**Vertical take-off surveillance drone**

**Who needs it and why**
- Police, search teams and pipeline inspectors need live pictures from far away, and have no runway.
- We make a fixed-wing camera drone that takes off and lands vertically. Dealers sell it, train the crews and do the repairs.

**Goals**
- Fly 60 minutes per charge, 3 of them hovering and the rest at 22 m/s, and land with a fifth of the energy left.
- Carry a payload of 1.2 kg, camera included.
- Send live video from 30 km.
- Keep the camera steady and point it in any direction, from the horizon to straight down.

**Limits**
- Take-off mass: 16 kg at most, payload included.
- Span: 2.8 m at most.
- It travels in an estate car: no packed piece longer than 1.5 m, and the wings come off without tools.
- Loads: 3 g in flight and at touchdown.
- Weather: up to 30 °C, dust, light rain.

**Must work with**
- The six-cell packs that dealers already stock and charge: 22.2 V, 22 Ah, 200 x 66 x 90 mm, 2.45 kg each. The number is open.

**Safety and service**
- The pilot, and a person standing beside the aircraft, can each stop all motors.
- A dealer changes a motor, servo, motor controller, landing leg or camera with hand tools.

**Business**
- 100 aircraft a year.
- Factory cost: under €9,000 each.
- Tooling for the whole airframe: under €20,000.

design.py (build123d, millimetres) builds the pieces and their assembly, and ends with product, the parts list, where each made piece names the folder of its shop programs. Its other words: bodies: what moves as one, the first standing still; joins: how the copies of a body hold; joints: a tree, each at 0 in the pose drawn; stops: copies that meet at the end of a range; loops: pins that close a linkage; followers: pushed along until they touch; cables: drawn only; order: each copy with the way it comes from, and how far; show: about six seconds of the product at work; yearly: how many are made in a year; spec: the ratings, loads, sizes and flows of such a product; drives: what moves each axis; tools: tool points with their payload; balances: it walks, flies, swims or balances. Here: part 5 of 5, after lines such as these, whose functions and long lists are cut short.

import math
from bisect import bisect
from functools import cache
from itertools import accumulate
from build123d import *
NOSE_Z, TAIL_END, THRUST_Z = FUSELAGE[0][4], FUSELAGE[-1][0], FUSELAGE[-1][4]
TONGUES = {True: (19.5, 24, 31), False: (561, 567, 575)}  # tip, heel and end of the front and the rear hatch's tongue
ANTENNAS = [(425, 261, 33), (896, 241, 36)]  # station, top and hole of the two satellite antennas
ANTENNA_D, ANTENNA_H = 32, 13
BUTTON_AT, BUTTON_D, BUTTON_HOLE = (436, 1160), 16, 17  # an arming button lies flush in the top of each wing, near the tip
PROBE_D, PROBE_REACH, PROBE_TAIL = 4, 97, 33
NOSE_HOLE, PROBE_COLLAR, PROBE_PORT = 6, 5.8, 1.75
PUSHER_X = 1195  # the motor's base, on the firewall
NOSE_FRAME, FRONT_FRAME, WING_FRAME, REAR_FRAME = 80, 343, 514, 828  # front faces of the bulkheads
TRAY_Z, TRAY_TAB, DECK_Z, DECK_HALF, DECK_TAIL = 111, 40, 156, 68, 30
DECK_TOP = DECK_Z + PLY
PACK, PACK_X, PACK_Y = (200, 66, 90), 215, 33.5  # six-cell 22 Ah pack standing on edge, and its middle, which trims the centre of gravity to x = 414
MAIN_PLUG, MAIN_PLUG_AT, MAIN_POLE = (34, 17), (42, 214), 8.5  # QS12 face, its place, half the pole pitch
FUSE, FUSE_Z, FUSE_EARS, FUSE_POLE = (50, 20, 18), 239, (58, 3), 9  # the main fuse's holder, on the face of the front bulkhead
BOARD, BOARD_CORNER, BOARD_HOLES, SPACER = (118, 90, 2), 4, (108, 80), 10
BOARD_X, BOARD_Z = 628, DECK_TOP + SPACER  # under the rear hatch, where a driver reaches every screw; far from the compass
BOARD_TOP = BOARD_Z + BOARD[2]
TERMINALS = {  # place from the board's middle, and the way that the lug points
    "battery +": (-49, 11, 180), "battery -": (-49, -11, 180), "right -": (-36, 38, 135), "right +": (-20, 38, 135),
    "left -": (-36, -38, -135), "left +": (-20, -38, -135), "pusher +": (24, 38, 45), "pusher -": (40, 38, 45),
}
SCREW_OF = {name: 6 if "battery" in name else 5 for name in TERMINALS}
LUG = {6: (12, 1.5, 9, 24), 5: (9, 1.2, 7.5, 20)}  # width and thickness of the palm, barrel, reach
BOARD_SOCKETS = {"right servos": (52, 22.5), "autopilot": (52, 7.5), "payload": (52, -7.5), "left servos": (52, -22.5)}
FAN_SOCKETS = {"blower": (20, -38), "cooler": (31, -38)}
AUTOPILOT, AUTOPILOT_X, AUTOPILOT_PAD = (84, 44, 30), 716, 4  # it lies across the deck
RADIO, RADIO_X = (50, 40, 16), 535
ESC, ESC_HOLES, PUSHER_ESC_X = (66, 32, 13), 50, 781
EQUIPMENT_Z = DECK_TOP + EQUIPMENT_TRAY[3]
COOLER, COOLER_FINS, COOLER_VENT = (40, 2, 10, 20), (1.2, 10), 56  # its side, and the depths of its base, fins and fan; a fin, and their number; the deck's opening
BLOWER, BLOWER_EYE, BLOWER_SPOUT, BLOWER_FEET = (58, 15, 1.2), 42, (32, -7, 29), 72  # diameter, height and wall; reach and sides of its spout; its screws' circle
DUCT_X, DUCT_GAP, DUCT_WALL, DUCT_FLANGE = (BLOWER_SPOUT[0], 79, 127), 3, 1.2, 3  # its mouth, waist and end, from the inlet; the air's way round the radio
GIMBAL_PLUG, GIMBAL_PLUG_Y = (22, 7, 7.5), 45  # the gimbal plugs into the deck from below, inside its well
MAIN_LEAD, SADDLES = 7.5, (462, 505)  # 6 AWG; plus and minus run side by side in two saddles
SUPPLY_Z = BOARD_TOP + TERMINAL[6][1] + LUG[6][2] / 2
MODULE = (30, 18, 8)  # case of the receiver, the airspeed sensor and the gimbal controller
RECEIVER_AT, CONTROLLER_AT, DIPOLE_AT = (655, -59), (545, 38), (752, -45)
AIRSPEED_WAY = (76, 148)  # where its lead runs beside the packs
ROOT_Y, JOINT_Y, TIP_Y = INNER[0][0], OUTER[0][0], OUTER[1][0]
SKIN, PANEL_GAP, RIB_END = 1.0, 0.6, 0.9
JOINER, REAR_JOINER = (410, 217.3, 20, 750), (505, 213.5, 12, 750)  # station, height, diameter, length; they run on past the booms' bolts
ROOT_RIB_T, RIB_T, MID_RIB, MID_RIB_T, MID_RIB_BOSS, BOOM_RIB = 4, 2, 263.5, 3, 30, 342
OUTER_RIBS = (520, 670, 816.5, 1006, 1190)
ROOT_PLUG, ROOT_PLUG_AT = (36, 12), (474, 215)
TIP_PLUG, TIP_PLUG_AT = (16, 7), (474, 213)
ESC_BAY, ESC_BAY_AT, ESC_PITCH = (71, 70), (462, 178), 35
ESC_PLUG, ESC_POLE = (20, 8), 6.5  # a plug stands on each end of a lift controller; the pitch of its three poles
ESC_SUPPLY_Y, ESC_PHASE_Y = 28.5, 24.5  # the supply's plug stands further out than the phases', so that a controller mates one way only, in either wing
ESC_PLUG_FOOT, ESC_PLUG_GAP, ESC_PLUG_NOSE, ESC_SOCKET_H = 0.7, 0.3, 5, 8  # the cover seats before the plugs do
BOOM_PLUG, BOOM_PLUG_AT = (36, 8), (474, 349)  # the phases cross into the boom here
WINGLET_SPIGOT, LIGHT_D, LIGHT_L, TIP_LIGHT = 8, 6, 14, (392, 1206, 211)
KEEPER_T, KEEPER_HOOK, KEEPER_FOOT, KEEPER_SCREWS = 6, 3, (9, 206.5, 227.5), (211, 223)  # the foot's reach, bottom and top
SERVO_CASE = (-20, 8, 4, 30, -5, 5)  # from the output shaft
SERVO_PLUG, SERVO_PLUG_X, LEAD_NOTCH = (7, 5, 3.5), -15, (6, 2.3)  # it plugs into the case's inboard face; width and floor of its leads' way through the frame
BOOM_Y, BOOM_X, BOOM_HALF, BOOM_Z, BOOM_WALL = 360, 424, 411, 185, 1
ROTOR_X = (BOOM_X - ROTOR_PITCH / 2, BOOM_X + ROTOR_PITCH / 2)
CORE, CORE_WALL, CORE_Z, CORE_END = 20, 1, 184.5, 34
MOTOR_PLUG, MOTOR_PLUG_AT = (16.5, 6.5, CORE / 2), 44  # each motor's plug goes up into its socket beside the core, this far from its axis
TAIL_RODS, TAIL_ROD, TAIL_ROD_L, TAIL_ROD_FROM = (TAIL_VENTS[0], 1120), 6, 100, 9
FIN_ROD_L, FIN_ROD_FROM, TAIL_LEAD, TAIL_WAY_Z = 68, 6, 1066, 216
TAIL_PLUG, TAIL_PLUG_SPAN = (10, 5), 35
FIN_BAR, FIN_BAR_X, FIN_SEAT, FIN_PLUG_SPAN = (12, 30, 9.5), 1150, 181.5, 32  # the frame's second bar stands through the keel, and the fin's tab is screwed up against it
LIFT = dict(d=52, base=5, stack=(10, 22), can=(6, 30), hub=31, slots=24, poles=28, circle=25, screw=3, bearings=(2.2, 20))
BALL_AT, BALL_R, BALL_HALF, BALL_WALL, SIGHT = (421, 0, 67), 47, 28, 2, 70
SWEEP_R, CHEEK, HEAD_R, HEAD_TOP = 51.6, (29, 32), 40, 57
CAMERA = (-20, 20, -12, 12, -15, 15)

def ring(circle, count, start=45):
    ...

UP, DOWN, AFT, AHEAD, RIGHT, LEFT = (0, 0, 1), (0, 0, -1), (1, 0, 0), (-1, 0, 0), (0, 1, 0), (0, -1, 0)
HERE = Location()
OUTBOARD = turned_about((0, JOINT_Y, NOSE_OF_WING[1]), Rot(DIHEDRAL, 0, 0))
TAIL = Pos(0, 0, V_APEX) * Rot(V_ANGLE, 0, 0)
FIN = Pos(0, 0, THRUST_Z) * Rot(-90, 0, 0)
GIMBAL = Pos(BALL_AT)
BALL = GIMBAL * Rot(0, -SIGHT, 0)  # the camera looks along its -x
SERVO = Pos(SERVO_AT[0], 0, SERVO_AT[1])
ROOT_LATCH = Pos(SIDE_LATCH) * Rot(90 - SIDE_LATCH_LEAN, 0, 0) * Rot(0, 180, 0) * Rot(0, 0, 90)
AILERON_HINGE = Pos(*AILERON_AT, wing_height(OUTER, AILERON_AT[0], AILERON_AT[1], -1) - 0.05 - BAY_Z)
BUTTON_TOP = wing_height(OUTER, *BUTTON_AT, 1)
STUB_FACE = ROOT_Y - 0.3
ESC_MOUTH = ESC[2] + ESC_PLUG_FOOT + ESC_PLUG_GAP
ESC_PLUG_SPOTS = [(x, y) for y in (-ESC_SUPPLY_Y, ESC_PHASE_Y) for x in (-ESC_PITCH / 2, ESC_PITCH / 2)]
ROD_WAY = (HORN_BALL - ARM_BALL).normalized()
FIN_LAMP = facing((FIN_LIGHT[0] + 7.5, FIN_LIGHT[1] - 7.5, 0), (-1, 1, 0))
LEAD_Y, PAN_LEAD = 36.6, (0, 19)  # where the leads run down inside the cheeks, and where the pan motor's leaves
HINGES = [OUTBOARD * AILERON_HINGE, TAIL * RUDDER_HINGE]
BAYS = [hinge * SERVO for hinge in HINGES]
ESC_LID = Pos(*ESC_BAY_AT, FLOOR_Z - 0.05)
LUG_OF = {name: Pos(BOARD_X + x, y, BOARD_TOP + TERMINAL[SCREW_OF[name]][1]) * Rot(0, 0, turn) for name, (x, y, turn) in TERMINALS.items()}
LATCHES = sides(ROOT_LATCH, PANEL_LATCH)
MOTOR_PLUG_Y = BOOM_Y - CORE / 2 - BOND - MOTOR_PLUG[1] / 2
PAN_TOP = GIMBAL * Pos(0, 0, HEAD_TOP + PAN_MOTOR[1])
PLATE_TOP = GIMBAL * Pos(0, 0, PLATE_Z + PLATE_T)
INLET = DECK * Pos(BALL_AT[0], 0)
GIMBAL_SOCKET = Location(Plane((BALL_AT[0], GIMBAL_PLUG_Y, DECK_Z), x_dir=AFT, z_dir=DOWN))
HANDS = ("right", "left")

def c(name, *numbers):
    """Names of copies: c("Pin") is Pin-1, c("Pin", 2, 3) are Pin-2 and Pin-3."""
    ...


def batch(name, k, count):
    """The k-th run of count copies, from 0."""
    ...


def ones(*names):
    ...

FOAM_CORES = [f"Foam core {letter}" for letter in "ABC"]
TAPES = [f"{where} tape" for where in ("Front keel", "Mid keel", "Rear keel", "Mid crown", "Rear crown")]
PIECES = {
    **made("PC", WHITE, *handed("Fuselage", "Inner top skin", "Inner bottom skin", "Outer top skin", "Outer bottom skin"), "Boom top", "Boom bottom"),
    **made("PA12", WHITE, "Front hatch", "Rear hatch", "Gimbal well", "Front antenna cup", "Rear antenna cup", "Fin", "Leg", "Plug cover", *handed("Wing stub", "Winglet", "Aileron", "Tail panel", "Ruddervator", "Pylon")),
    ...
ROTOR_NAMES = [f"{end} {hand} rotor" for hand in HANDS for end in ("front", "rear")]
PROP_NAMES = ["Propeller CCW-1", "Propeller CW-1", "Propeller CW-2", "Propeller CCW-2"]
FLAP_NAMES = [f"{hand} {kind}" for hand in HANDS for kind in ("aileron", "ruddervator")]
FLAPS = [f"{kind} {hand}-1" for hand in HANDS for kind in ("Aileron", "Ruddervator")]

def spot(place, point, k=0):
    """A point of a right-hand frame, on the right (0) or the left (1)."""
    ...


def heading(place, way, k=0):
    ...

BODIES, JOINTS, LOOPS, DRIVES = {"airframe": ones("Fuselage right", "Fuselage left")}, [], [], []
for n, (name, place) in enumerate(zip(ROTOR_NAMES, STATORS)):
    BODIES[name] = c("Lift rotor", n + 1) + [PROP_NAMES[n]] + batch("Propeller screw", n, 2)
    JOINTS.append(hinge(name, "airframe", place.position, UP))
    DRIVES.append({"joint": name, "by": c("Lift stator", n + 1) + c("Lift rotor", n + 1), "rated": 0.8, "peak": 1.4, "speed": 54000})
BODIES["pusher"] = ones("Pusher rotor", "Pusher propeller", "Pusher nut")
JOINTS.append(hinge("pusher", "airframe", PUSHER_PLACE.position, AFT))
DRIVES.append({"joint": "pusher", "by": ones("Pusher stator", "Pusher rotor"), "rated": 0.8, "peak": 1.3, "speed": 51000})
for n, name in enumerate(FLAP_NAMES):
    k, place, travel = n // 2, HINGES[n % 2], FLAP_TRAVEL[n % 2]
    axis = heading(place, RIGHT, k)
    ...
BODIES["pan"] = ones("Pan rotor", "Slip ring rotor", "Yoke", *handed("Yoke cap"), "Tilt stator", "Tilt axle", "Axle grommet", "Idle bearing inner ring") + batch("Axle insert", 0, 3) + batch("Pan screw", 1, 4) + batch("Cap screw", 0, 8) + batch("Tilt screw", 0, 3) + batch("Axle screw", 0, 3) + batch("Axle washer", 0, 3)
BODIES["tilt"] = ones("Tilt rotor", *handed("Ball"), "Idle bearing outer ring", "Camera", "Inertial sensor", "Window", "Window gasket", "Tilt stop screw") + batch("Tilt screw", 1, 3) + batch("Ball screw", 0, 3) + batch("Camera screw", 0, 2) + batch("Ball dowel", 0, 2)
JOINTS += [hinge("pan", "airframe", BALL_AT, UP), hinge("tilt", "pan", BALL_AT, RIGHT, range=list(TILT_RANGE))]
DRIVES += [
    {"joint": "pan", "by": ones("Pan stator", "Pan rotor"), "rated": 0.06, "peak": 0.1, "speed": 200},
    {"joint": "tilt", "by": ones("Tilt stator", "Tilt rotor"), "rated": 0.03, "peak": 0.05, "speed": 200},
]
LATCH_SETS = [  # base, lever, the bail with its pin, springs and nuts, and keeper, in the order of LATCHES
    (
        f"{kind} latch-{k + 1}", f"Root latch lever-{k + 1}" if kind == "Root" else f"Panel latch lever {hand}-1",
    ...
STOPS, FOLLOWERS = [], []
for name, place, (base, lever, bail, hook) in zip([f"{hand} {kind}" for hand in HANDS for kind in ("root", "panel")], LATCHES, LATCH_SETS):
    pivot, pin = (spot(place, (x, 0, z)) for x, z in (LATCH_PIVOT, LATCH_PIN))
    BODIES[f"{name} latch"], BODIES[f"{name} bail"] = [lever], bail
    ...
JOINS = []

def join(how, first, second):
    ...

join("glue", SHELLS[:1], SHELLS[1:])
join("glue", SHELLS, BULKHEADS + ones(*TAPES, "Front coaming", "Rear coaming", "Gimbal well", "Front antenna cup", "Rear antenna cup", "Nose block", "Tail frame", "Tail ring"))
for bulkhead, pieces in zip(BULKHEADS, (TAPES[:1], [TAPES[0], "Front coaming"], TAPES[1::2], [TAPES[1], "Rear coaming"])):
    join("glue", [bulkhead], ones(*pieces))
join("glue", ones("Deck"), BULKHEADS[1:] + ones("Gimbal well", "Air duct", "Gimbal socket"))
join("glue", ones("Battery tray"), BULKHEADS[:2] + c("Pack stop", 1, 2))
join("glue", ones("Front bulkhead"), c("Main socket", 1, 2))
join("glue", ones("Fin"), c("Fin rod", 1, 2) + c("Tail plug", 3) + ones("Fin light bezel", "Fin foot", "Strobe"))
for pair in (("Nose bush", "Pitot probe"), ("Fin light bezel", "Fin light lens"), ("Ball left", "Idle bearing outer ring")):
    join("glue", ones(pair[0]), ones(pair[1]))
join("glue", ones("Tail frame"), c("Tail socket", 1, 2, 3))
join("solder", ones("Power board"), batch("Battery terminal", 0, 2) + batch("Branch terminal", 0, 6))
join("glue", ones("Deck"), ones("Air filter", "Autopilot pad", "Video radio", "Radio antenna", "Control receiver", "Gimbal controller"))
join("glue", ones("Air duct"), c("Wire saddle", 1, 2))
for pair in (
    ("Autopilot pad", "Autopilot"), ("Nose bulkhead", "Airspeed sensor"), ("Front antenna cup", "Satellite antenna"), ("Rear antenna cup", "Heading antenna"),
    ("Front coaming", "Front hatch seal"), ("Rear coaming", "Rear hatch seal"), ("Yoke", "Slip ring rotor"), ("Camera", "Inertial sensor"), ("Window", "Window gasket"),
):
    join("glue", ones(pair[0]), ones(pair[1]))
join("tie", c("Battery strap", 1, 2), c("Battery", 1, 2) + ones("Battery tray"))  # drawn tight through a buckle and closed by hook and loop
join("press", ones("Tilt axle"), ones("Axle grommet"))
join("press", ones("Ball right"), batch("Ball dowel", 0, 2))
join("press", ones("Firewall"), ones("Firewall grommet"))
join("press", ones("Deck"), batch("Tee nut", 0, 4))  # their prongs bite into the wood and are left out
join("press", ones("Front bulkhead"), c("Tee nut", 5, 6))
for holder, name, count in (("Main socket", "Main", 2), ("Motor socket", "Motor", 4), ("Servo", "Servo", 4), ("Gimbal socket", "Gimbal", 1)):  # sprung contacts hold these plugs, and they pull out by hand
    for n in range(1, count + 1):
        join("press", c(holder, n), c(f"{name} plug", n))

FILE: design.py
# Every machine screw and set screw without a lock nut or patch goes in with medium threadlocker.
join("press", ones("Yoke"), batch("Axle insert", 0, 3))
join("press", ones("Nose block"), ones("Nose insert"))
join("press", ones("Front coaming"), batch("Hatch insert", 0, 2))
join("press", ones("Rear coaming"), batch("Hatch insert", 1, 2))
join("press", ones("Tail frame"), c("Tail insert", 1, 2) + c("Fin insert", 1, 2))
for k, hand in enumerate(HANDS):
    own, my = lambda *names: ones(*[f"{name} {hand}" for name in names]), lambda *names: [f"{name}-{k + 1}" for name in names]
    inner, outer = own("Inner top skin", "Inner bottom skin"), own("Outer top skin", "Outer bottom skin")
    ribs = my("Outer root rib", *[f"Outer rib {letter}" for letter in "ABCDE"])
    join("glue", own("Fuselage"), own("Wing stub"))
    join("glue", own("Wing stub"), ones("Centre sleeve", "Rear centre sleeve") + my("Root socket"))
    join("press", own("Wing stub"), batch("Latch insert", 2 * k, 2))
    join("glue", inner, my("Root rib", "Mid rib") + own("Boom rib", "Inner nose tape", "Inner edge fill"))
    join("glue", inner[:1], inner[1:])
    join("glue", inner[1:], my("Controller frame"))
    join("glue", my("Controller frame"), batch("Controller socket", k, 4))
    for n in (1, 2):  # each plug is soldered to the controller's pads and potted
        join("glue", c("Speed controller", 2 * k + n), c("Controller plug", 4 * k + n, 4 * k + n + 2))
    join("glue", my("Root rib"), my("Root plug"))
    join("glue", my("Mid rib"), my("Panel sleeve", "Spar sleeve"))
    join("glue", own("Boom rib"), my("Panel sleeve", "Spar sleeve", "Panel socket", "Boom socket"))
    join("press", own("Boom rib"), batch("Boom insert", k, 2) + batch("Latch insert", 2 * k + 1, 2))
    join("glue", outer, ribs + my("Inner cove web", "Outer cove web") + own("Winglet", "Outer nose tape", "Outer edge fill", "Button cup", *FOAM_CORES))
    join("glue", outer[:1], outer[1:])
    join("glue", outer[1:], my("Servo frame"))
    join("glue", ribs[:1], my("Spar", "Panel pin", "Panel plug"))
    join("glue", my("Aileron hinge wire"), ribs[5:])
    join("glue", own("Winglet"), my("Navigation light"))
    join("glue", own("Button cup"), my("Arming button"))
    join("glue", own("Tail panel"), batch("Tail rod", k, 2) + my("Ruddervator hinge wire", "Tail plug"))
    join("glue", my("Boom core"), batch("Boom former", k, 4) + batch("Motor mount", k, 2) + batch("Motor socket", k, 2) + own("Pylon") + my("Core block", "Boom plug"))
    join("glue", my("Boom top", "Boom bottom"), batch("Boom former", k, 4) + batch("Boom tape", k, 2))
    join("glue", my("Boom top"), my("Boom bottom"))
    join("press", my("Leg"), batch("Leg insert", k, 2))
    join("glue", my("Leg"), my("Foot"))
for n, flap_copy in enumerate(FLAPS):
    join("glue", [flap_copy], c("Horn", n + 1))


# ---- Order of assembly
def put(copies, way=None, travel=30, **more):
    return {"put": list(copies), **({"from": list(way), "travel": travel} if way else {}), **more}


def group(name, steps, way=None, travel=30, **more):
    """Steps that build something aside, and the step that fits it."""
    return [{"group": name, "steps": steps}, put([f"@{name}"], way, travel, **more)]


def servo_steps(n):
    """Horn aside, all that drives one control surface. The servo is plugged in outside its bay, on the loop of its leads."""
    k, place = n // 2, HINGES[n % 2]
    out, down = heading(place, RIGHT, k), heading(place, DOWN, k)
    lid = ("Wing", "Tail")[n % 2]
    return [
        *group(f"{FLAP_NAMES[n]} servo", [put(c(f"{lid} servo cover", k + 1)), put(c("Servo", n + 1) + c("Servo arm", n + 1), heading(place, UP, k)), put(batch("Servo screw", n, 2), down, 10), put(c("Servo plug", n + 1), heading(place, LEFT, k), 8)], down),
        put(batch(f"{lid} cover screw", k, 4), down, 10),
        *group(f"{FLAP_NAMES[n]} link", [put(c("Pushrod", n + 1)), *[put(copies, heading(place, ROD_WAY * way, k), 10) for end, way in ((2 * n + 1, -1), (2 * n + 2, 1)) for copies in (c("Link nut", end), c("Link socket", end) + c("Link ball", end))]], down, 20),
        put(batch("Link screw", n, 2), out, 10), put(batch("Link lock nut", n, 2), heading(place, LEFT, k), 5),
    ]


def latch_steps(n):
    """A latch is hooked over its keeper with its nuts slack, and screwed down; then the nuts are turned until the springs have their fitted length."""
    place, (base, lever, bail, _) = LATCHES[n], LATCH_SETS[n]
    return [put([base, lever, *bail], path=[heading(place, leg) for leg in ((KEEPER_HOOK + 1.3, 0, 0), (0, 0, 5.5), (-12, 0, 10))]), put(batch("Latch screw", n, 2), heading(place, UP), 15)]


def side_steps(k):
    """The wing, boom and tail panel of one side."""
    hand = HANDS[k]
    own, my = lambda *names: ones(*[f"{name} {hand}" for name in names]), lambda *names: [f"{name}-{k + 1}" for name in names]
    out, inward = heading(HERE, RIGHT, k), heading(HERE, LEFT, k)
    tip, root, up, down = (heading(OUTBOARD, way, k) for way in (RIGHT, LEFT, UP, DOWN))
    inner = [
        put(own("Boom rib")), put(batch("Boom insert", k, 2) + my("Boom socket"), DOWN), put(batch("Latch insert", 2 * k + 1, 2), UP), put(my("Panel socket"), tip),
        put(my("Panel sleeve"), inward, 45), put(my("Spar sleeve"), root, 60), put(my("Mid rib"), inward, 190), put(my("Root rib"), inward), put(my("Root plug"), inward),
        *group(f"{hand} inner underside", [put(own("Inner bottom skin")), put(my("Controller frame") + own("Inner nose tape", "Inner edge fill"), UP)], DOWN, 50),
        # The whole harness is made while the wing is open; the controllers plug into it as their cover goes home
        *[put(batch("Controller socket", 2 * k + end, 2), path=[[14 * v for v in way], [0, 0, 30]]) for end, way in enumerate((inward, out))],
        put(own("Inner top skin"), UP, 40), put(my("Root keeper"), DOWN), put(batch("Keeper screw", 2 * k, 2), inward),
        *group(f"{hand} controllers", [put(my("Controller cover")), put(batch("Speed controller", k, 2), UP), put(batch("Controller screw", k, 4), DOWN), put(batch("Controller plug", k, 4), UP)], DOWN),
        put(batch("Controller cover screw", k, 4), DOWN),
    ]
    outer = [
        put(my("Spar")), put(my("Outer root rib"), root, 140), *[put(my(f"Outer rib {letter}"), tip, 520) for letter in "ABC"], put(my("Inner cove web"), tip, 220), put(my("Outer rib D"), tip),
        put(my("Panel pin"), root, 190), put(my("Panel plug"), root),
        *group(f"{hand} outer underside", [put(own("Outer bottom skin")), put(my("Servo frame") + own("Outer nose tape", "Outer edge fill"), up)], down), put(my("Outer cove web"), up), put(my("Outer rib E"), up),
        put(own(*FOAM_CORES, "Button cup"), up, 40), put(own("Outer top skin"), up, 40), put(my("Arming button", "Panel keeper"), up), put(batch("Keeper screw", 2 * k + 1, 2), root),
        *group(f"{hand} aileron", [put(own("Aileron")), put(c("Horn", 2 * k + 1), down)], AFT, 70), put(my("Aileron hinge wire"), tip, 400),
        *group(f"{hand} winglet", [put(own("Winglet")), put(my("Navigation light"), AHEAD)], tip), *servo_steps(2 * k),
    ]
    boom = [
        put(my("Boom core")), put(my("Core block"), AFT, 450), put(c("Boom former", 4 * k + 2), AHEAD, 240), put(c("Boom former", 4 * k + 1), AHEAD, 120), put(c("Boom former", 4 * k + 3), AFT, 190), put(c("Boom former", 4 * k + 4), AFT, 90),
        put(c("Motor mount", 2 * k + 1), AHEAD, 40), put(c("Motor mount", 2 * k + 2), AFT, 40), put(batch("Mount screw", k, 2), UP), put(my("Boom plug") + batch("Motor socket", k, 2), inward),
        *group(f"{hand} boom underside", [put(my("Boom bottom")), put(batch("Boom tape", k, 2), UP)], DOWN), put(my("Boom top"), UP), put(own("Pylon"), UP),
        *[put(c("Lift stator", n + 1) + c("Lift winding", n + 1) + batch("Lift bearing", n, 2) + c("Lift rotor", n + 1), UP) for n in (2 * k, 2 * k + 1)], put(batch("Lift motor screw", k, 8), DOWN),
        # Each motor's plug drops through the well and out of the opening below, and is pushed home from there
        put(batch("Motor plug", k, 2), DOWN, 15), put(batch("Plug cover", k, 2), DOWN, 15), put(batch("Plug cover screw", k, 2), DOWN, 15),
    ]
    tail = [
        put(own("Tail panel")), *group(f"{hand} ruddervator", [put(own("Ruddervator")), put(c("Horn", 2 * k + 2), heading(HINGES[1], DOWN, k))], heading(HINGES[1], AFT, k), 60),
        put(my("Ruddervator hinge wire"), heading(HINGES[1], LEFT, k), 240), put(my("Tail plug"), heading(TAIL, LEFT, k)), *servo_steps(2 * k + 1),
    ]
    leg = [put(my("Leg")), put(batch("Leg insert", k, 2), UP), put(my("Foot"), DOWN)]
    return [
        *group(f"{hand} inner panel", inner, out, 290), *latch_steps(2 * k),
        *group(f"{hand} boom", boom, DOWN, 40), put(batch("Boom bolt", k, 2), DOWN, 50), *group(f"{hand} leg", leg, DOWN), put(batch("Leg screw", k, 2), UP, 50),
        *group(f"{hand} outer panel", outer, tip, 140), *latch_steps(2 * k + 1),
        # The rods stand in the frame while the panel is bonded on them, which gives them its pitch
        put(batch("Tail rod", k, 2), heading(TAIL, RIGHT, k), 40), *group(f"{hand} tail", tail, heading(TAIL, RIGHT, k), 90), put(my("Tail screw"), UP),
    ]


FRAME_STEPS = [
    put(ones("Deck")), put(ones("Wing bulkhead"), AFT, 330), put(ones("Rear bulkhead"), AFT), put(batch("Gimbal damper", 0, 4), DOWN), put(batch("Damper screw", 0, 4), UP),
    put(batch("Board spacer", 0, 4), UP), put(batch("Deck screw", 0, 4), DOWN), put(batch("Tee nut", 0, 4), DOWN), put(ones("Gimbal well"), DOWN),
    *group("front bulkhead", [put(ones("Front bulkhead")), put(c("Main socket", 1, 2) + c("Tee nut", 5, 6), AFT, 20)], AHEAD),
    put(ones("Battery tray"), AHEAD), put(c("Pack stop", 1, 2) + ones("Air filter", "Air duct", "Gimbal socket"), UP, 10), put(c("Wire saddle", 1, 2), UP, 10), put(ones("Nose bulkhead"), AHEAD),
    put(ones(*TAPES[:2]), DOWN), put(ones(TAPES[3], "Front coaming", "Rear coaming"), UP),
]

EQUIPMENT_STEPS = [  # all this goes into the finished airframe, and comes out of it the same way
    put(ones("Blower"), path=[[0, 0, 2], [-140, 0, 0], [0, 0, 120]]), put(c("Blower screw", 1, 2), DOWN, 80),
    put(ones("Main fuse"), path=[[-8, 0, 0], [0, 0, 60]]), put(c("Fuse screw", 1, 2), AHEAD, 12),
    put(ones("Gimbal controller"), path=[[0, 0, 15], [30, 0, 0], [45, -CONTROLLER_AT[1] / 2, 0], [0, 0, 120]]), put(ones("Video radio"), path=[[0, 0, DUCT_GAP / 2], [75, 0, 0], [0, 0, 120]]),
    *[put(ones(name), path=[[0, 0, 3], [0, -y, 0], [0, 0, 120]]) for name, (_, y) in (("Control receiver", RECEIVER_AT), ("Radio antenna", DIPOLE_AT))],
    *[put(ones(name), path=[[0, 0, 15], [-90, 0, 0], [0, 0, 120]]) for name in ("Autopilot pad", "Autopilot")],
    *group("board", [put(ones("Power board")), put(batch("Battery terminal", 0, 2) + batch("Branch terminal", 0, 6), UP)], path=[[0, 12, 4], [0, 0, 8], [7, 0, 0], [0, 0, 120]], turn={"at": [BOARD_X, -BOARD[1] / 2, BOARD_Z], "axis": list(AFT), "angle": 40}),
    put(batch("Board screw", 0, 4), UP, 120), put(batch("Battery lug", 0, 2), path=[[0, 0, 15], [25, 0, 0], [0, 0, 100]]),
    *[put(c("Branch lug", *numbers), path=[[0, 0, 15], [0, -20 * side, 0], [0, 0, 100]]) for side, numbers in ((1, (1, 2, 5, 6)), (-1, (3, 4)))],
    put(batch("Battery terminal screw", 0, 2) + batch("Branch terminal screw", 0, 6), UP, 120),
    # Heat paste lies on both faces of the tray
    *group("equipment", [put(ones("Equipment tray")), put(c("Speed controller", 5), UP), put(ones("Cooler"), DOWN), put(batch("Equipment screw", 0, 2), DOWN)], path=[[0, 0, 56], [-80, 0, 0], [0, 0, 80]]),
    put(batch("Tray screw", 0, 4), UP, 120),
    put(ones("Airspeed sensor"), path=[[-5, 0, 0], [0, 0, 100]]), put(ones("Satellite antenna", "Heading antenna"), UP),
    *group("probe", [put(ones("Nose bush")), put(ones("Pitot probe"), AFT, 130)], AHEAD, 40), put(ones("Nose set screw"), UP),
    *group("pusher motor", [put(ones("Firewall")), put(ones("Firewall grommet"), AHEAD), put(ones("Pusher stator", "Pusher winding", "Pusher rotor") + c("Pusher bearing", 1, 2), AFT), put(batch("Pusher screw", 0, 4), AHEAD)], AFT, 40),
    put(c("Firewall screw", 1), UP, 15), put(c("Firewall screw", 2), DOWN, 15),
]
SIGHT_BACK = heading(BALL, AFT)
BALL_STEPS = [
    put(ones("Ball left")), put(ones("Idle bearing outer ring", "Idle bearing inner ring"), LEFT),
    *group("camera", [put(ones("Camera")), put(ones("Inertial sensor"), SIGHT_BACK)], RIGHT), put(batch("Camera screw", 0, 2), LEFT),
    *group("window", [put(ones("Window")), put(ones("Window gasket"), SIGHT_BACK)], RIGHT),
    *group("ball's motor half", [put(ones("Ball right")), put(ones("Tilt stator", "Tilt rotor"), RIGHT), put(batch("Tilt screw", 1, 3) + batch("Ball dowel", 0, 2), LEFT)], RIGHT), put(batch("Ball screw", 0, 3), LEFT, 40),
]
GIMBAL_STEPS = [
    put(ones("Yoke")), put(batch("Axle insert", 0, 3), LEFT), put(ones("Pan stator", "Pan rotor"), UP), put(batch("Pan screw", 1, 4), DOWN), put(ones("Pan cup"), UP), put(ones("Gimbal plate"), UP), put(batch("Pan screw", 0, 4), UP),
    put(ones("Slip ring case", "Slip ring rotor"), UP), put(batch("Slip ring screw", 0, 3), UP), *group("ball", BALL_STEPS, DOWN, 100), put(batch("Tilt screw", 0, 3), RIGHT),
    put(ones("Tilt axle"), LEFT), put(ones("Axle grommet"), LEFT), put(batch("Axle washer", 0, 3), LEFT), put(batch("Axle screw", 0, 3), LEFT), put(ones("Tilt stop screw"), LEFT),
    put(ones("Yoke cap right"), RIGHT), put(ones("Yoke cap left"), LEFT), put(batch("Cap screw", 0, 4), RIGHT), put(batch("Cap screw", 1, 4), LEFT),
]
PACK_SWING, PACK_PIVOT = 24.5, (PACK_X + PACK[0] / 2, 0, 152)
ORDER = [
    put(ones("Fuselage left")), put(ones(*TAPES[2::2]), RIGHT, 110), *group("frame", FRAME_STEPS, RIGHT, 200),
    *group("nose", [put(ones("Nose block")), put(ones("Nose insert"), UP)], RIGHT, 60),
    *group("tail frame", [put(ones("Tail frame")), put(c("Tail insert", 1, 2), UP), put(c("Fin insert", 1, 2) + c("Tail socket", 3), DOWN), *[put(c("Tail socket", k + 1), heading(TAIL, RIGHT, k)) for k in (0, 1)]], RIGHT, 60),
    put(ones("Tail ring"), RIGHT, 60), put(ones("Front antenna cup", "Rear antenna cup"), DOWN, 20),
    put(ones("Fuselage right"), RIGHT, 110), put(batch("Hatch insert", 0, 4) + ones("Front hatch seal", "Rear hatch seal"), UP),
    *[step for k, hand in enumerate(HANDS) for step in (
        put(ones(f"Wing stub {hand}"), heading(HERE, RIGHT, k), 50), put(c("Root socket", k + 1), heading(HERE, RIGHT, k)), put(batch("Latch insert", 2 * k, 2), heading(ROOT_LATCH, UP, k)),
    )],
    put(ones("Centre sleeve", "Rear centre sleeve"), RIGHT, 210),
    put(c("Fin rod", 1, 2), DOWN, 60),  # they too stand in the frame while the fin is bonded on them
    *group("fin", [put(ones("Fin")), put(c("Tail plug", 3), UP), *[put(ones(name), heading(FIN * FIN_LAMP, UP)) for name in ("Strobe", "Fin light bezel", "Fin light lens")], put(ones("Fin foot"), DOWN)], DOWN, 60),
    put(c("Fin screw", 1, 2), DOWN),
    put(ones("Joiner", "Rear joiner"), RIGHT, 460), *side_steps(0), *side_steps(1), *EQUIPMENT_STEPS,
    put(ones("Gimbal plug"), DOWN, 80), *group("gimbal", GIMBAL_STEPS, DOWN, 80), put(batch("Damper screw", 1, 4), DOWN, 70),  # the gimbal is held under the belly, on its leads' loop, while it is plugged in
    *[put(c("Battery", n), turn={"at": list(PACK_PIVOT), "axis": list(RIGHT), "angle": PACK_SWING}, path=[heading(Rot(0, PACK_SWING, 0), (-240, 0, 0))]) for n in (1, 2)],
    put(c("Battery strap", 1, 2), in_place="threaded"), put(c("Main plug", 1, 2), AHEAD, 8),
    put(ones("Front hatch"), path=[[3.8, 0, 3.9], [20, 0, 70]]), put(ones("Rear hatch"), turn={"at": [TONGUES[False][1], 0, 252], "axis": list(LEFT), "angle": 2.5}, path=[[7, 0, 0], [0, 0, 50]]),
    put(batch("Hatch fastener", 0, 4), UP),
    put(PROP_NAMES, UP), put(batch("Propeller screw", 0, 8), UP), put(ones("Pusher propeller"), AFT), put(ones("Pusher nut"), AFT),
]

# ---- Cables. The plugs on the avionics' and the pusher's leads are left out
# 44.4 V: 55 A in hover, 195 A for seconds with all five motors at their peak (4 x 40 A + 35 A). Two packs in series through the 200 A fuse,
#   two 250 A anti-spark plugs (the main switch), 6 AWG leads, 240 A terminals and the board's shunts.
#   Each wing has a 100 A fuse on the board, 8 AWG leads and two 60 A controllers on 12 AWG; the pusher a 50 A fuse, 12 AWG leads and one.
#   A short in a branch opens its own fuse long before the main one, and the four rails below stay up.
#   Each rail has a 2 A fuse of its own ahead of its stage, and pauses and retries while it is shorted, so no other rail can take the autopilot's down.
# 5 V 3 A, from the board: autopilot, and through it the receiver, both satellite receivers, the airspeed sensor and the arming buttons.
# 7.4 V 3.2 A twice, from the board: the right and the left half of the autopilot's servo rail. Each feeds the aileron's and the
#   ruddervator's servo of its side (1.5 A each, stalled, with their own sensors) and a tip light; the left also the strobe.
# 12 V 3.5 A, from the board: blower and cooler (0.25 A, behind a 0.5 A fuse), video radio (0.7 A) and gimbal controller. That drives the pan motor (1.2 A) and reads its encoder directly, and
#   the tilt motor (1 A), its encoder, the camera (0.3 A) and the inertial sensor through the slip ring.
# Each voltage leaves the board by its own kind of socket: JST XH 4 pins for 5 V, JST VH for 7.4 V, Micro-Fit 3.0 (5 A) for 12 V, JST XH 2 pins for the fans.
# The only compass is in the heading antenna, 210 aft of the board; the two antennas also give a heading without it.
# Stop: either arming button, or the motor cut on the control receiver, ends all five throttle signals.
#   A wing's servo and light share 7.4 V plus and minus; the button shares the minus, and has its own 5 V wires for lamp and contact.
#   With the servo's signal that is 5 of the 6 pins at the panel's plug, and with two throttle signals 7 of the 9 at the root's.
# Cooling: whenever the packs are plugged in, the blower draws 1.5 l/s through the gimbal's well and drives it past the radio at 6 m/s, then past the board
#   and out of the slots; the pusher's controller has a fan of its own.
RED_LEAD, BLACK_LEAD, BLUE_LEAD, GREY_LEAD = "red rubber", "black rubber", "blue rubber", "grey rubber"
SERVO_CORES, LIGHT_CORES = (BLACK_LEAD, RED_LEAD, "white rubber"), (BLACK_LEAD, RED_LEAD)
CABLES = []


def lead(d, finish, *points, body="airframe", ends_on=None, place=HERE, both=False):
    """A cable that runs straight between the points and takes each corner at a little over three diameters."""
    for k in range(1 + both):
        route = [Vector(spot(place, p, k)) for p in points]
        ways = [(b - a).normalized() for a, b in zip(route, route[1:])]
        through = [(route[0], ways[0])]
        for corner, before, after in zip(route[1:], ways, ways[1:]):
            back = max(3.1 * d * math.tan(math.radians(before.get_angle(after)) / 2), d / 2)
            through += [(corner - before * back, before), (corner + after * back, after)]
        through = [[body, list(p), list(way)] for p, way in through] + [[ends_on or body, list(route[-1]), list(ways[-1])]]
        CABLES.append({"d": d, "finish": finish, "through": through})


def cores(d, finishes, step, *points, **more):
    """Cores that run side by side, a step apart."""
    for k, finish in enumerate(finishes):
        lead(d, finish, *[Vector(p) + Vector(step) * (k - (len(finishes) - 1) / 2) for p in points], **more)


def rise(point, z):
    return point, (*point[:2], z)


def drop(point, z):
    return rise(point, z)[::-1]


def pad_at(name, height=10):
    """The top of a socket on the board."""
    return BOARD_X + BOARD_SOCKETS[name][0], BOARD_SOCKETS[name][1], BOARD_TOP + height


def lug_at(name, y=None):
    """The end of a lug, or the point where a lead that leaves it straight comes to y."""
    *_, barrel, reach = LUG[SCREW_OF[name]]
    _, start, turn = TERMINALS[name]
    return spot(LUG_OF[name], (reach if y is None else (y - start) / math.sin(math.radians(turn)), 0, barrel / 2))


def port(side, x):
    """A pin in the autopilot's right (1) or left (-1) row of sockets."""
    return AUTOPILOT_X + x, side * (AUTOPILOT[0] / 2 - 10), DECK_TOP + AUTOPILOT_PAD + 13


def module_port(at, x=0):
    return at[0] + x, at[1], DECK_TOP + MODULE[2] - 2


# Packs to the board
(PLUG_Y, PLUG_Z), SOCKET_BACK, PLUG_BACK = MAIN_PLUG_AT, FRONT_FRAME + 12, FRONT_FRAME - 20
for side in (1, -1):
    for way, finish in ((-1, RED_LEAD), (1, BLACK_LEAD)):
        first, last = side * PACK_Y + way * 6, side * PLUG_Y + way * MAIN_POLE
        lead(MAIN_LEAD, finish, (PACK_X, first, PLUG_Z), (PACK_X + 14, first, PLUG_Z), ((PACK_X + PLUG_BACK) / 2, (first + last) / 2, PLUG_Z + 8), (PLUG_BACK - 14, last, PLUG_Z), (PLUG_BACK, last, PLUG_Z))
for name, side, finish in (("battery +", 1, RED_LEAD), ("battery -", -1, BLACK_LEAD)):
    end, pole, pair = lug_at(name), side * (PLUG_Y - MAIN_POLE), side * (MAIN_LEAD / 2 + 0.1)
    lead(MAIN_LEAD, finish, (SOCKET_BACK, pole, PLUG_Z), (SOCKET_BACK + 12, pole, PLUG_Z), (JOINER[0] - 8, pair, SUPPLY_Z), (WING_FRAME + 6, pair, SUPPLY_Z), (end[0] - 8, *end[1:]), end)
lead(MAIN_LEAD, BLUE_LEAD, *[(x, PLUG_Y + MAIN_POLE, PLUG_Z) for x in (SOCKET_BACK, 388)], *[(x, FUSE_POLE, FUSE_Z) for x in (388, FRONT_FRAME)], both=True)  # the fuse joins the packs

# Board and autopilot to the wing roots, and on to the lift controllers. A controller takes plus on its plug's middle pole, minus on either outer one,
# and its signal over the middle pole, so the same controller serves both wings
ROOT_IN, ROOT_OUT, ROOT_Z = STUB_FACE - 11, ROOT_Y + 11, ROOT_PLUG_AT[1]
ESC_IN, ESC_OUT = (ESC_BAY_AT[1] + way * (y + ESC_PLUG[1] / 2) for way, y in ((-1, ESC_SUPPLY_Y), (1, ESC_PHASE_Y)))  # the backs of the controllers' sockets
ESC_X, ESC_Z = [ESC_BAY_AT[0] + x for x, _ in ESC_PLUG_SPOTS[:2]], ESC_LID.position.Z + ESC_MOUTH + ESC_SOCKET_H / 2
for name, x, pole, out, finish in (("right -", 460.5, -ESC_POLE, 0, BLACK_LEAD), ("right +", 467.5, 0, 8, RED_LEAD)):
    lead(6.5, finish, lug_at(name), lug_at(name, 60 + out), (WING_FRAME - 8, 50 + out, 184), (x, 50 + out, ROOT_Z), (x, ROOT_IN, ROOT_Z), both=True)
    for esc, z in zip(ESC_X, (ROOT_Z - 3, ROOT_Z + 3)):
        lead(4.5, finish, (x, ROOT_OUT, z), (x, ROOT_OUT + 7.5, z), (esc + pole, ESC_IN - 7.5, ESC_Z), (esc + pole, ESC_IN, ESC_Z), both=True)
lead(3, GREY_LEAD, *rise(port(1, -10.5), 225), (BOARD_X, 24, 225), (484, 24, 225), (484, 50, 225), (484, 70, ROOT_Z), (484, ROOT_IN, ROOT_Z), both=True)
lead(1.5, GREY_LEAD, (476, ROOT_OUT, 219.5), (476, ROOT_OUT + 2.5, 219.5), (472, ROOT_OUT + 8, 224.5), (ESC_X[0], ESC_IN - 6, 224.5), (ESC_X[0], ESC_IN, ESC_Z + 3.1), both=True)
lead(1.5, GREY_LEAD, (481, ROOT_OUT, 219.5), (481, ROOT_OUT + 6, 219.5), (ESC_X[1], ESC_IN - 14, ESC_Z + 3.1), (ESC_X[1], ESC_IN, ESC_Z + 3.1), both=True)

# Phase leads: along the wing to the boom's socket, and from its plug along the core to the motors' sockets. A motor's own leads lie round its base
PHASE_Z, BASE_R, PHASE_Y, COIL_R = 211.5, LIFT["d"] / 2 - 4, BOOM_Y - CORE / 2 - 2.5, LIFT["d"] / 2 - 0.5
for esc, motor, way in zip(ESC_X, ROTOR_X, (1, -1)):
    for k, finish in zip((-1, 0, 1), (RED_LEAD, BLUE_LEAD, BLACK_LEAD)):
        start, pole, (plug_x, plug_y) = esc + ESC_POLE * k, BOOM_PLUG_AT[0] - 8.25 * way + 5.5 * k, BOOM_PLUG_AT
        lead(3, finish, (start, ESC_OUT, ESC_Z), (start, ESC_OUT + 10, ESC_Z), (pole, MID_RIB - 20, PHASE_Z), (pole, BOOM_RIB - 12, PHASE_Z - 2), (pole, plug_y - BOOM_PLUG[1] / 2, PHASE_Z - 2), both=True)
        along = lambda d, y, z: (motor + way * d, y, CORE_Z + z)
        round_base = lambda r, turn, z: along(r * math.cos(math.radians(turn)), BOOM_Y - r * math.sin(math.radians(turn)), z)
        back, front, upper, lower = MOTOR_PLUG_AT + MOTOR_PLUG[0] / 2, MOTOR_PLUG_AT - MOTOR_PLUG[0] / 2, 3.2 * k + MOTOR_PLUG[2] / 2, 3.2 * k - MOTOR_PLUG[2] / 2
        lead(3, finish, (plug_x - way * (BOOM_PLUG[0] / 2 - 1), PHASE_Y, CORE_Z + 3.2 * k), along(back + 36, PHASE_Y, 3.2 * k), along(back + 6, MOTOR_PLUG_Y, upper), along(back, MOTOR_PLUG_Y, upper), both=True)
        coil = [round_base(COIL_R, turn, lower + 1.8) for turn in range(60, 121 - 30 * k, 30)]
        lead(3, finish, along(front, MOTOR_PLUG_Y, lower), along(front - 7, MOTOR_PLUG_Y, lower), *coil, round_base(BASE_R, 136 - 30 * k, 0), both=True)

# Aileron servo and tip light. Each servo's leads end in a loop, which lets it hang 50 outside its bay
TIP_X, TIP_Z = TIP_PLUG_AT
lead(3, GREY_LEAD, (488, ROOT_OUT, 218.5), (488, ROOT_OUT + 6, 218.5), (495, ESC_IN - 14, 220), (495, ESC_OUT + 20, 220), (488, MID_RIB - 8, 216), (TIP_X, BOOM_RIB - 30, 216), (TIP_X, BOOM_Y - 6, 216), (TIP_X, JOINT_Y - 14, TIP_Z), (TIP_X, JOINT_Y - 9, TIP_Z), both=True)
TIP_OUT, LOOP_STEP = JOINT_Y + PANEL_GAP + 8, 1.4
SERVO_LOOP = [(x, y, 0) for x, y in ((30, -22), (30, -13), (SERVO_PLUG_X, -13), (SERVO_PLUG_X, SERVO_CASE[2] - SERVO_PLUG[2]))]  # from the servo's shaft
WING_LOOP = [spot(AILERON_HINGE * SERVO, p) for p in SERVO_LOOP]
cores(1.2, SERVO_CORES, (0, 0, LOOP_STEP), (TIP_X + 3, TIP_OUT, TIP_Z), (TIP_X + 3, OUTER_RIBS[2] - 20, TIP_Z), (TIP_X + 3, WING_LOOP[0][1], TIP_Z - 2), *WING_LOOP, place=OUTBOARD, both=True)
cores(1, LIGHT_CORES, (0, 0, 1.1), (TIP_X - 4, TIP_OUT, TIP_Z), (TIP_X - 4, OUTER_RIBS[2] + 5, TIP_Z), (456, OUTER_RIBS[2] + 18, 213.5), (456, *TIP_LIGHT[1:]), (TIP_LIGHT[0] + LIGHT_L, *TIP_LIGHT[1:]), place=OUTBOARD, both=True)
BUTTON_LEAD_Z = BUTTON_TOP - ANTENNA_H - 1.5
lead(1.2, GREY_LEAD, (TIP_X - 6.5, TIP_OUT, 212.5), (TIP_X - 6.5, OUTER_RIBS[2] + 3, 212.5), (453.5, OUTER_RIBS[2] + 16, 212.5), (453.5, BUTTON_AT[1], BUTTON_LEAD_Z), (BUTTON_AT[0] + 3, BUTTON_AT[1], BUTTON_LEAD_Z), place=OUTBOARD, both=True)

# Pusher and tail
ESC_FRONT, ESC_BACK, CONE = PUSHER_ESC_X - ESC[0] / 2, PUSHER_ESC_X + ESC[0] / 2, TAIL_RODS[0] - 40
for name, x, y, finish in (("pusher +", ESC_FRONT + 13, 63, RED_LEAD), ("pusher -", ESC_FRONT + 7, 57, BLACK_LEAD)):
    lead(4.5, finish, lug_at(name), lug_at(name, y), (x, y - 6, 182), (x, ESC[1] / 2, 167))
for y, finish in ((-1, RED_LEAD), (0, BLUE_LEAD), (1, BLACK_LEAD)):
    end = THRUST_Z + math.sqrt(7.8**2 - (3.7 * y) ** 2)
    lead(3.5, finish, (ESC_BACK, 6 * y, 166), (REAR_FRAME + 12, 6 * y, 166), (CONE, 4 * y, TAIL_WAY_Z + 3), (TAIL_RODS[1] + 14, 4 * y, TAIL_WAY_Z + 3), (PUSHER_X - 20, 3.7 * y, end), (PUSHER_X, 3.7 * y, end))
TAIL_WAY = [(*port(1, 14)[:2], 203), (REAR_FRAME - 20, 16, 204), (CONE - 24, 14, 208), (CONE + 10, 6, TAIL_WAY_Z - 3), (TAIL_RODS[0] + 10, 6, TAIL_WAY_Z - 3)]
for step, finish in zip((-1.3, 0, 1.3), SERVO_CORES):
    pin = lambda span: spot(TAIL, (TAIL_LEAD - 2 * step, span, 0))
    lead(1.2, finish, port(1, 14 + step), *[(x, y + step, z - step) for x, y, z in TAIL_WAY], pin(TAIL_PLUG_SPAN - 19), pin(TAIL_PLUG_SPAN - 9), both=True)
    loop = [spot(BAYS[1], (x, y, math.copysign(LOOP_STEP, step) * bool(step))) for x, y, _ in ((-9, SERVO_LOOP[0][1], 0), *SERVO_LOOP)]
    lead(1.2, finish, pin(TAIL_PLUG_SPAN + 9.3), pin(TAIL_PLUG_SPAN + 14), *loop, both=True)
FIN_WAY = [spot(FIN, p) for p in ((TAIL_LEAD, 60, 0), (1108, 100, 0))] + [spot(FIN * FIN_LAMP, (0, 0, -LIGHT_L - run)) for run in (19, 0)]
cores(1, LIGHT_CORES, (0, 1.1, 0), *rise(port(-1, 18), 196), (REAR_FRAME - 20, -10, 196), (CONE - 40, -10, 196), (CONE, 0, TAIL_WAY_Z - 6), (TAIL_LEAD, 0, TAIL_WAY_Z - 6), spot(FIN, (TAIL_LEAD, FIN_PLUG_SPAN - 9, 0)))
cores(1, LIGHT_CORES, (0, 1.1, 0), spot(FIN, (TAIL_LEAD, FIN_PLUG_SPAN + 9.3, 0)), *FIN_WAY)

# Avionics
PLUG_H, RADIO_BACK = 7, RADIO_X + RADIO[0] / 2  # height of the board's small sockets
lead(3, GREY_LEAD, *rise(pad_at("autopilot", PLUG_H), 203), *drop(port(1, -3.5), 203))
lead(3, RED_LEAD, *rise(pad_at("right servos"), 195), *drop(port(1, -17.5), 195), both=True)
lead(2.5, RED_LEAD, *rise(pad_at("payload"), 200), (BOARD_X - 30, 0, 200), (BOARD_X - 60, 0, 200), *drop(module_port(CONTROLLER_AT, -2.5), 200))
lead(2, GREY_LEAD, *rise(port(1, -14), 214), (BOARD_X, 28, 214), *drop(module_port(CONTROLLER_AT, 3), 214))
lead(3, BLUE_LEAD, *[(RADIO_BACK + x, y, 163) for x, y in ((0, 33), (10, 33), (10, 12), (0, 12))])  # 12 V and video
lead(2.5, GREY_LEAD, *rise(port(-1, 0), 230), (BOARD_X, -20, 230), (485, -16, 230), *drop((ANTENNAS[0][0], 0, ANTENNAS[0][1] - ANTENNA_H - 3), 232))
lead(2.5, GREY_LEAD, *rise(port(1, 3.5), 212), *drop((ANTENNAS[1][0], 0, ANTENNAS[1][1] - ANTENNA_H - 3), 212))
lead(2, GREY_LEAD, *rise(port(-1, -14), 214), (BOARD_X, -28, 214), *drop((RADIO_BACK - 6, 1.5 - RADIO[1] / 2, DECK_TOP + RADIO[2]), 214))
lead(2, GREY_LEAD, *rise(port(1, 18), 190), *drop((ESC_FRONT + 3, 0, EQUIPMENT_Z + ESC[2]), 190))
lead(2, GREY_LEAD, *rise(port(-1, -3.5), 193), (AUTOPILOT_X - 20, -52, 193), *drop(module_port(RECEIVER_AT), 193))
lead(2, BLACK_LEAD, *[(x, y, 163) for x, y in ((RADIO_BACK, -14), (RADIO_BACK + 22, -14), (RADIO_BACK + 55, -46.5), (DIPOLE_AT[0] - 8, -46.5))])
SENSOR_X = NOSE_FRAME - MODULE[2]
lead(2, GREY_LEAD, *rise(port(-1, 3.5), 208), (AUTOPILOT_X - 20, -50, 208), (WING_FRAME + 40, -46, 204), (WING_FRAME - 4, -40, 186), (WING_FRAME - 34, -42, 172), (440, -AIRSPEED_WAY[0], 166), (390, -AIRSPEED_WAY[0], AIRSPEED_WAY[1]), (106, -AIRSPEED_WAY[0], AIRSPEED_WAY[1]),
     (NOSE_FRAME + 12, -45, 143), (SENSOR_X - 16, -45, 143), (SENSOR_X - 16, 0, NOSE_Z - 8), (SENSOR_X - 8, 0, NOSE_Z), (SENSOR_X + 2, 0, NOSE_Z))
lead(3.5, "white rubber", (PROBE_TAIL + 4, PROBE_PORT, NOSE_Z), (PROBE_TAIL + 10, PROBE_PORT, NOSE_Z), (SENSOR_X - 22, 10, NOSE_Z + 6), (SENSOR_X, 10, NOSE_Z + 5), both=True)  # pitot and static hoses

# The two fans
BLOWER_PAD, COOLER_PAD = ((BOARD_X + x, y, BOARD_TOP + PLUG_H) for x, y in FAN_SOCKETS.values())
lead(1.5, RED_LEAD, *rise(BLOWER_PAD, 192), (BOARD_X, -26, 192), (RADIO_BACK, -26, 192), (WING_FRAME, -30, 168), (470, -30, 168), spot(INLET, (*ring(BLOWER[0], 1, -30)[0], 9)))
lead(1.5, RED_LEAD, *rise(COOLER_PAD, 186), (AUTOPILOT_X - 26, -46, 186), (AUTOPILOT_X + 14, -46, 186), (ESC_FRONT, -33, 186), *drop((PUSHER_ESC_X, -25.5, DECK_TOP - 15), 186), (PUSHER_ESC_X, -COOLER[0] / 2, DECK_TOP - 15))

# Gimbal: its two leads lie in a loop between plate and deck, which lets it hang 100 under the belly. The harness ends on each side of the slip ring
CONTROLLER_FRONT, HARNESS_Z, GROOVE_Z = CONTROLLER_AT[0] - MODULE[0] / 2, 178, HEAD_TOP - 1.6
for d, x, y in ((4, 5, 4), (2.5, -5, -4)):
    way = [(at, CONTROLLER_AT[1] + y, z) for at, z in ((470, HARNESS_Z), (WING_FRAME - 10, 163), (CONTROLLER_FRONT, 163))]
    lead(d, BLACK_LEAD, *rise(spot(GIMBAL_SOCKET, (x, 0, -GIMBAL_PLUG[2])), HARNESS_Z), *way)
for d, finish, start, level, x, loop in (
    (1.5, GREY_LEAD, spot(PLATE_TOP, (0, 0, 2.5)), DECK_Z - 3.5, 6, ((-28, 0), (-28, -27), (28, -27), (28, 31))),  # flat, from the slip ring
    (2.5, BLACK_LEAD, spot(PAN_TOP, (*PAN_LEAD, 0)), DECK_Z - 7.8, -6, ((24, 19), (24, -22), (-32, -22), (-32, 31))),
):
    lead(d, finish, *rise(start, level), *[(BALL_AT[0] + u, v, level) for u, v in loop], *[(BALL_AT[0] + x, y, DECK_Z - GIMBAL_PLUG[2] / 2) for y in (31, GIMBAL_PLUG_Y - GIMBAL_PLUG[1] / 2)])
lead(2, BLACK_LEAD, (0, 2.5, GROOVE_Z), (0, LEAD_Y, GROOVE_Z), (0, LEAD_Y, 3.6), (0, CHEEK[0], 3.6), body="pan", place=GIMBAL)
lead(2, BLACK_LEAD, (0, -2.5, GROOVE_Z), (0, -LEAD_Y, GROOVE_Z), (0, -LEAD_Y, 0), (0, CAMERA[2], 0), body="pan", ends_on="tilt", place=GIMBAL)  # it twists in the hollow axle
lead(1, BLACK_LEAD, (CAMERA[1] + 1.2, -5, 7), (25, -5, 7), (25, -5, 19), (12, -5, 19), (12, -5, CAMERA[5]), body="tilt", place=BALL)

product = {
    "name": "VTOL fixed-wing surveillance drone",
    "yearly": 100,
    "pieces": PIECES,
    "bodies": BODIES,
    "joins": JOINS,
    "joints": JOINTS,
    "stops": STOPS,
    "loops": LOOPS,
    "followers": FOLLOWERS,
    "drives": DRIVES,
    "tools": [{"on": "Gimbal plate-1", "at": list(BALL_AT), "payload_kg": 1.2}],
    "balances": True,
    "order": ORDER,
    "cables": CABLES,
    "show": [
        {"move": {name: 720 * way for name, way in zip(ROTOR_NAMES, (1, -1, -1, 1))} | {"tilt": 60}, "seconds": 1.5, "steady": True},
        {"move": {name: 1440 * way for name, way in zip(ROTOR_NAMES, (1, -1, -1, 1))} | {"pusher": 720, "pan": 90}, "seconds": 1.5, "steady": True},
        {"move": dict(zip(FLAP_NAMES, (20, 25, 20, -25))) | {"pusher": 1440, "pan": -60, "tilt": 20}, "seconds": 1.2},
        {"move": dict(zip(FLAP_NAMES, (-20, -25, -20, 25))) | {"pusher": 2160, "pan": 40, "tilt": -25}, "seconds": 1.2},
        {"move": dict.fromkeys(FLAP_NAMES, 0) | {"pusher": 2520, "pan": 0, "tilt": 0}, "seconds": 0.8},
    ],
    "spec": {
        "grams": 13000, "size": [1357, 2500, 391], "volts": 44.4,
        "loads": [*({"on": stator, "newtons": 64, "way": list(UP)} for stator in batch("Lift stator", 0, 4)), {"on": "Pusher stator-1", "newtons": 39, "way": list(AHEAD)}],  # full thrust
    },
}
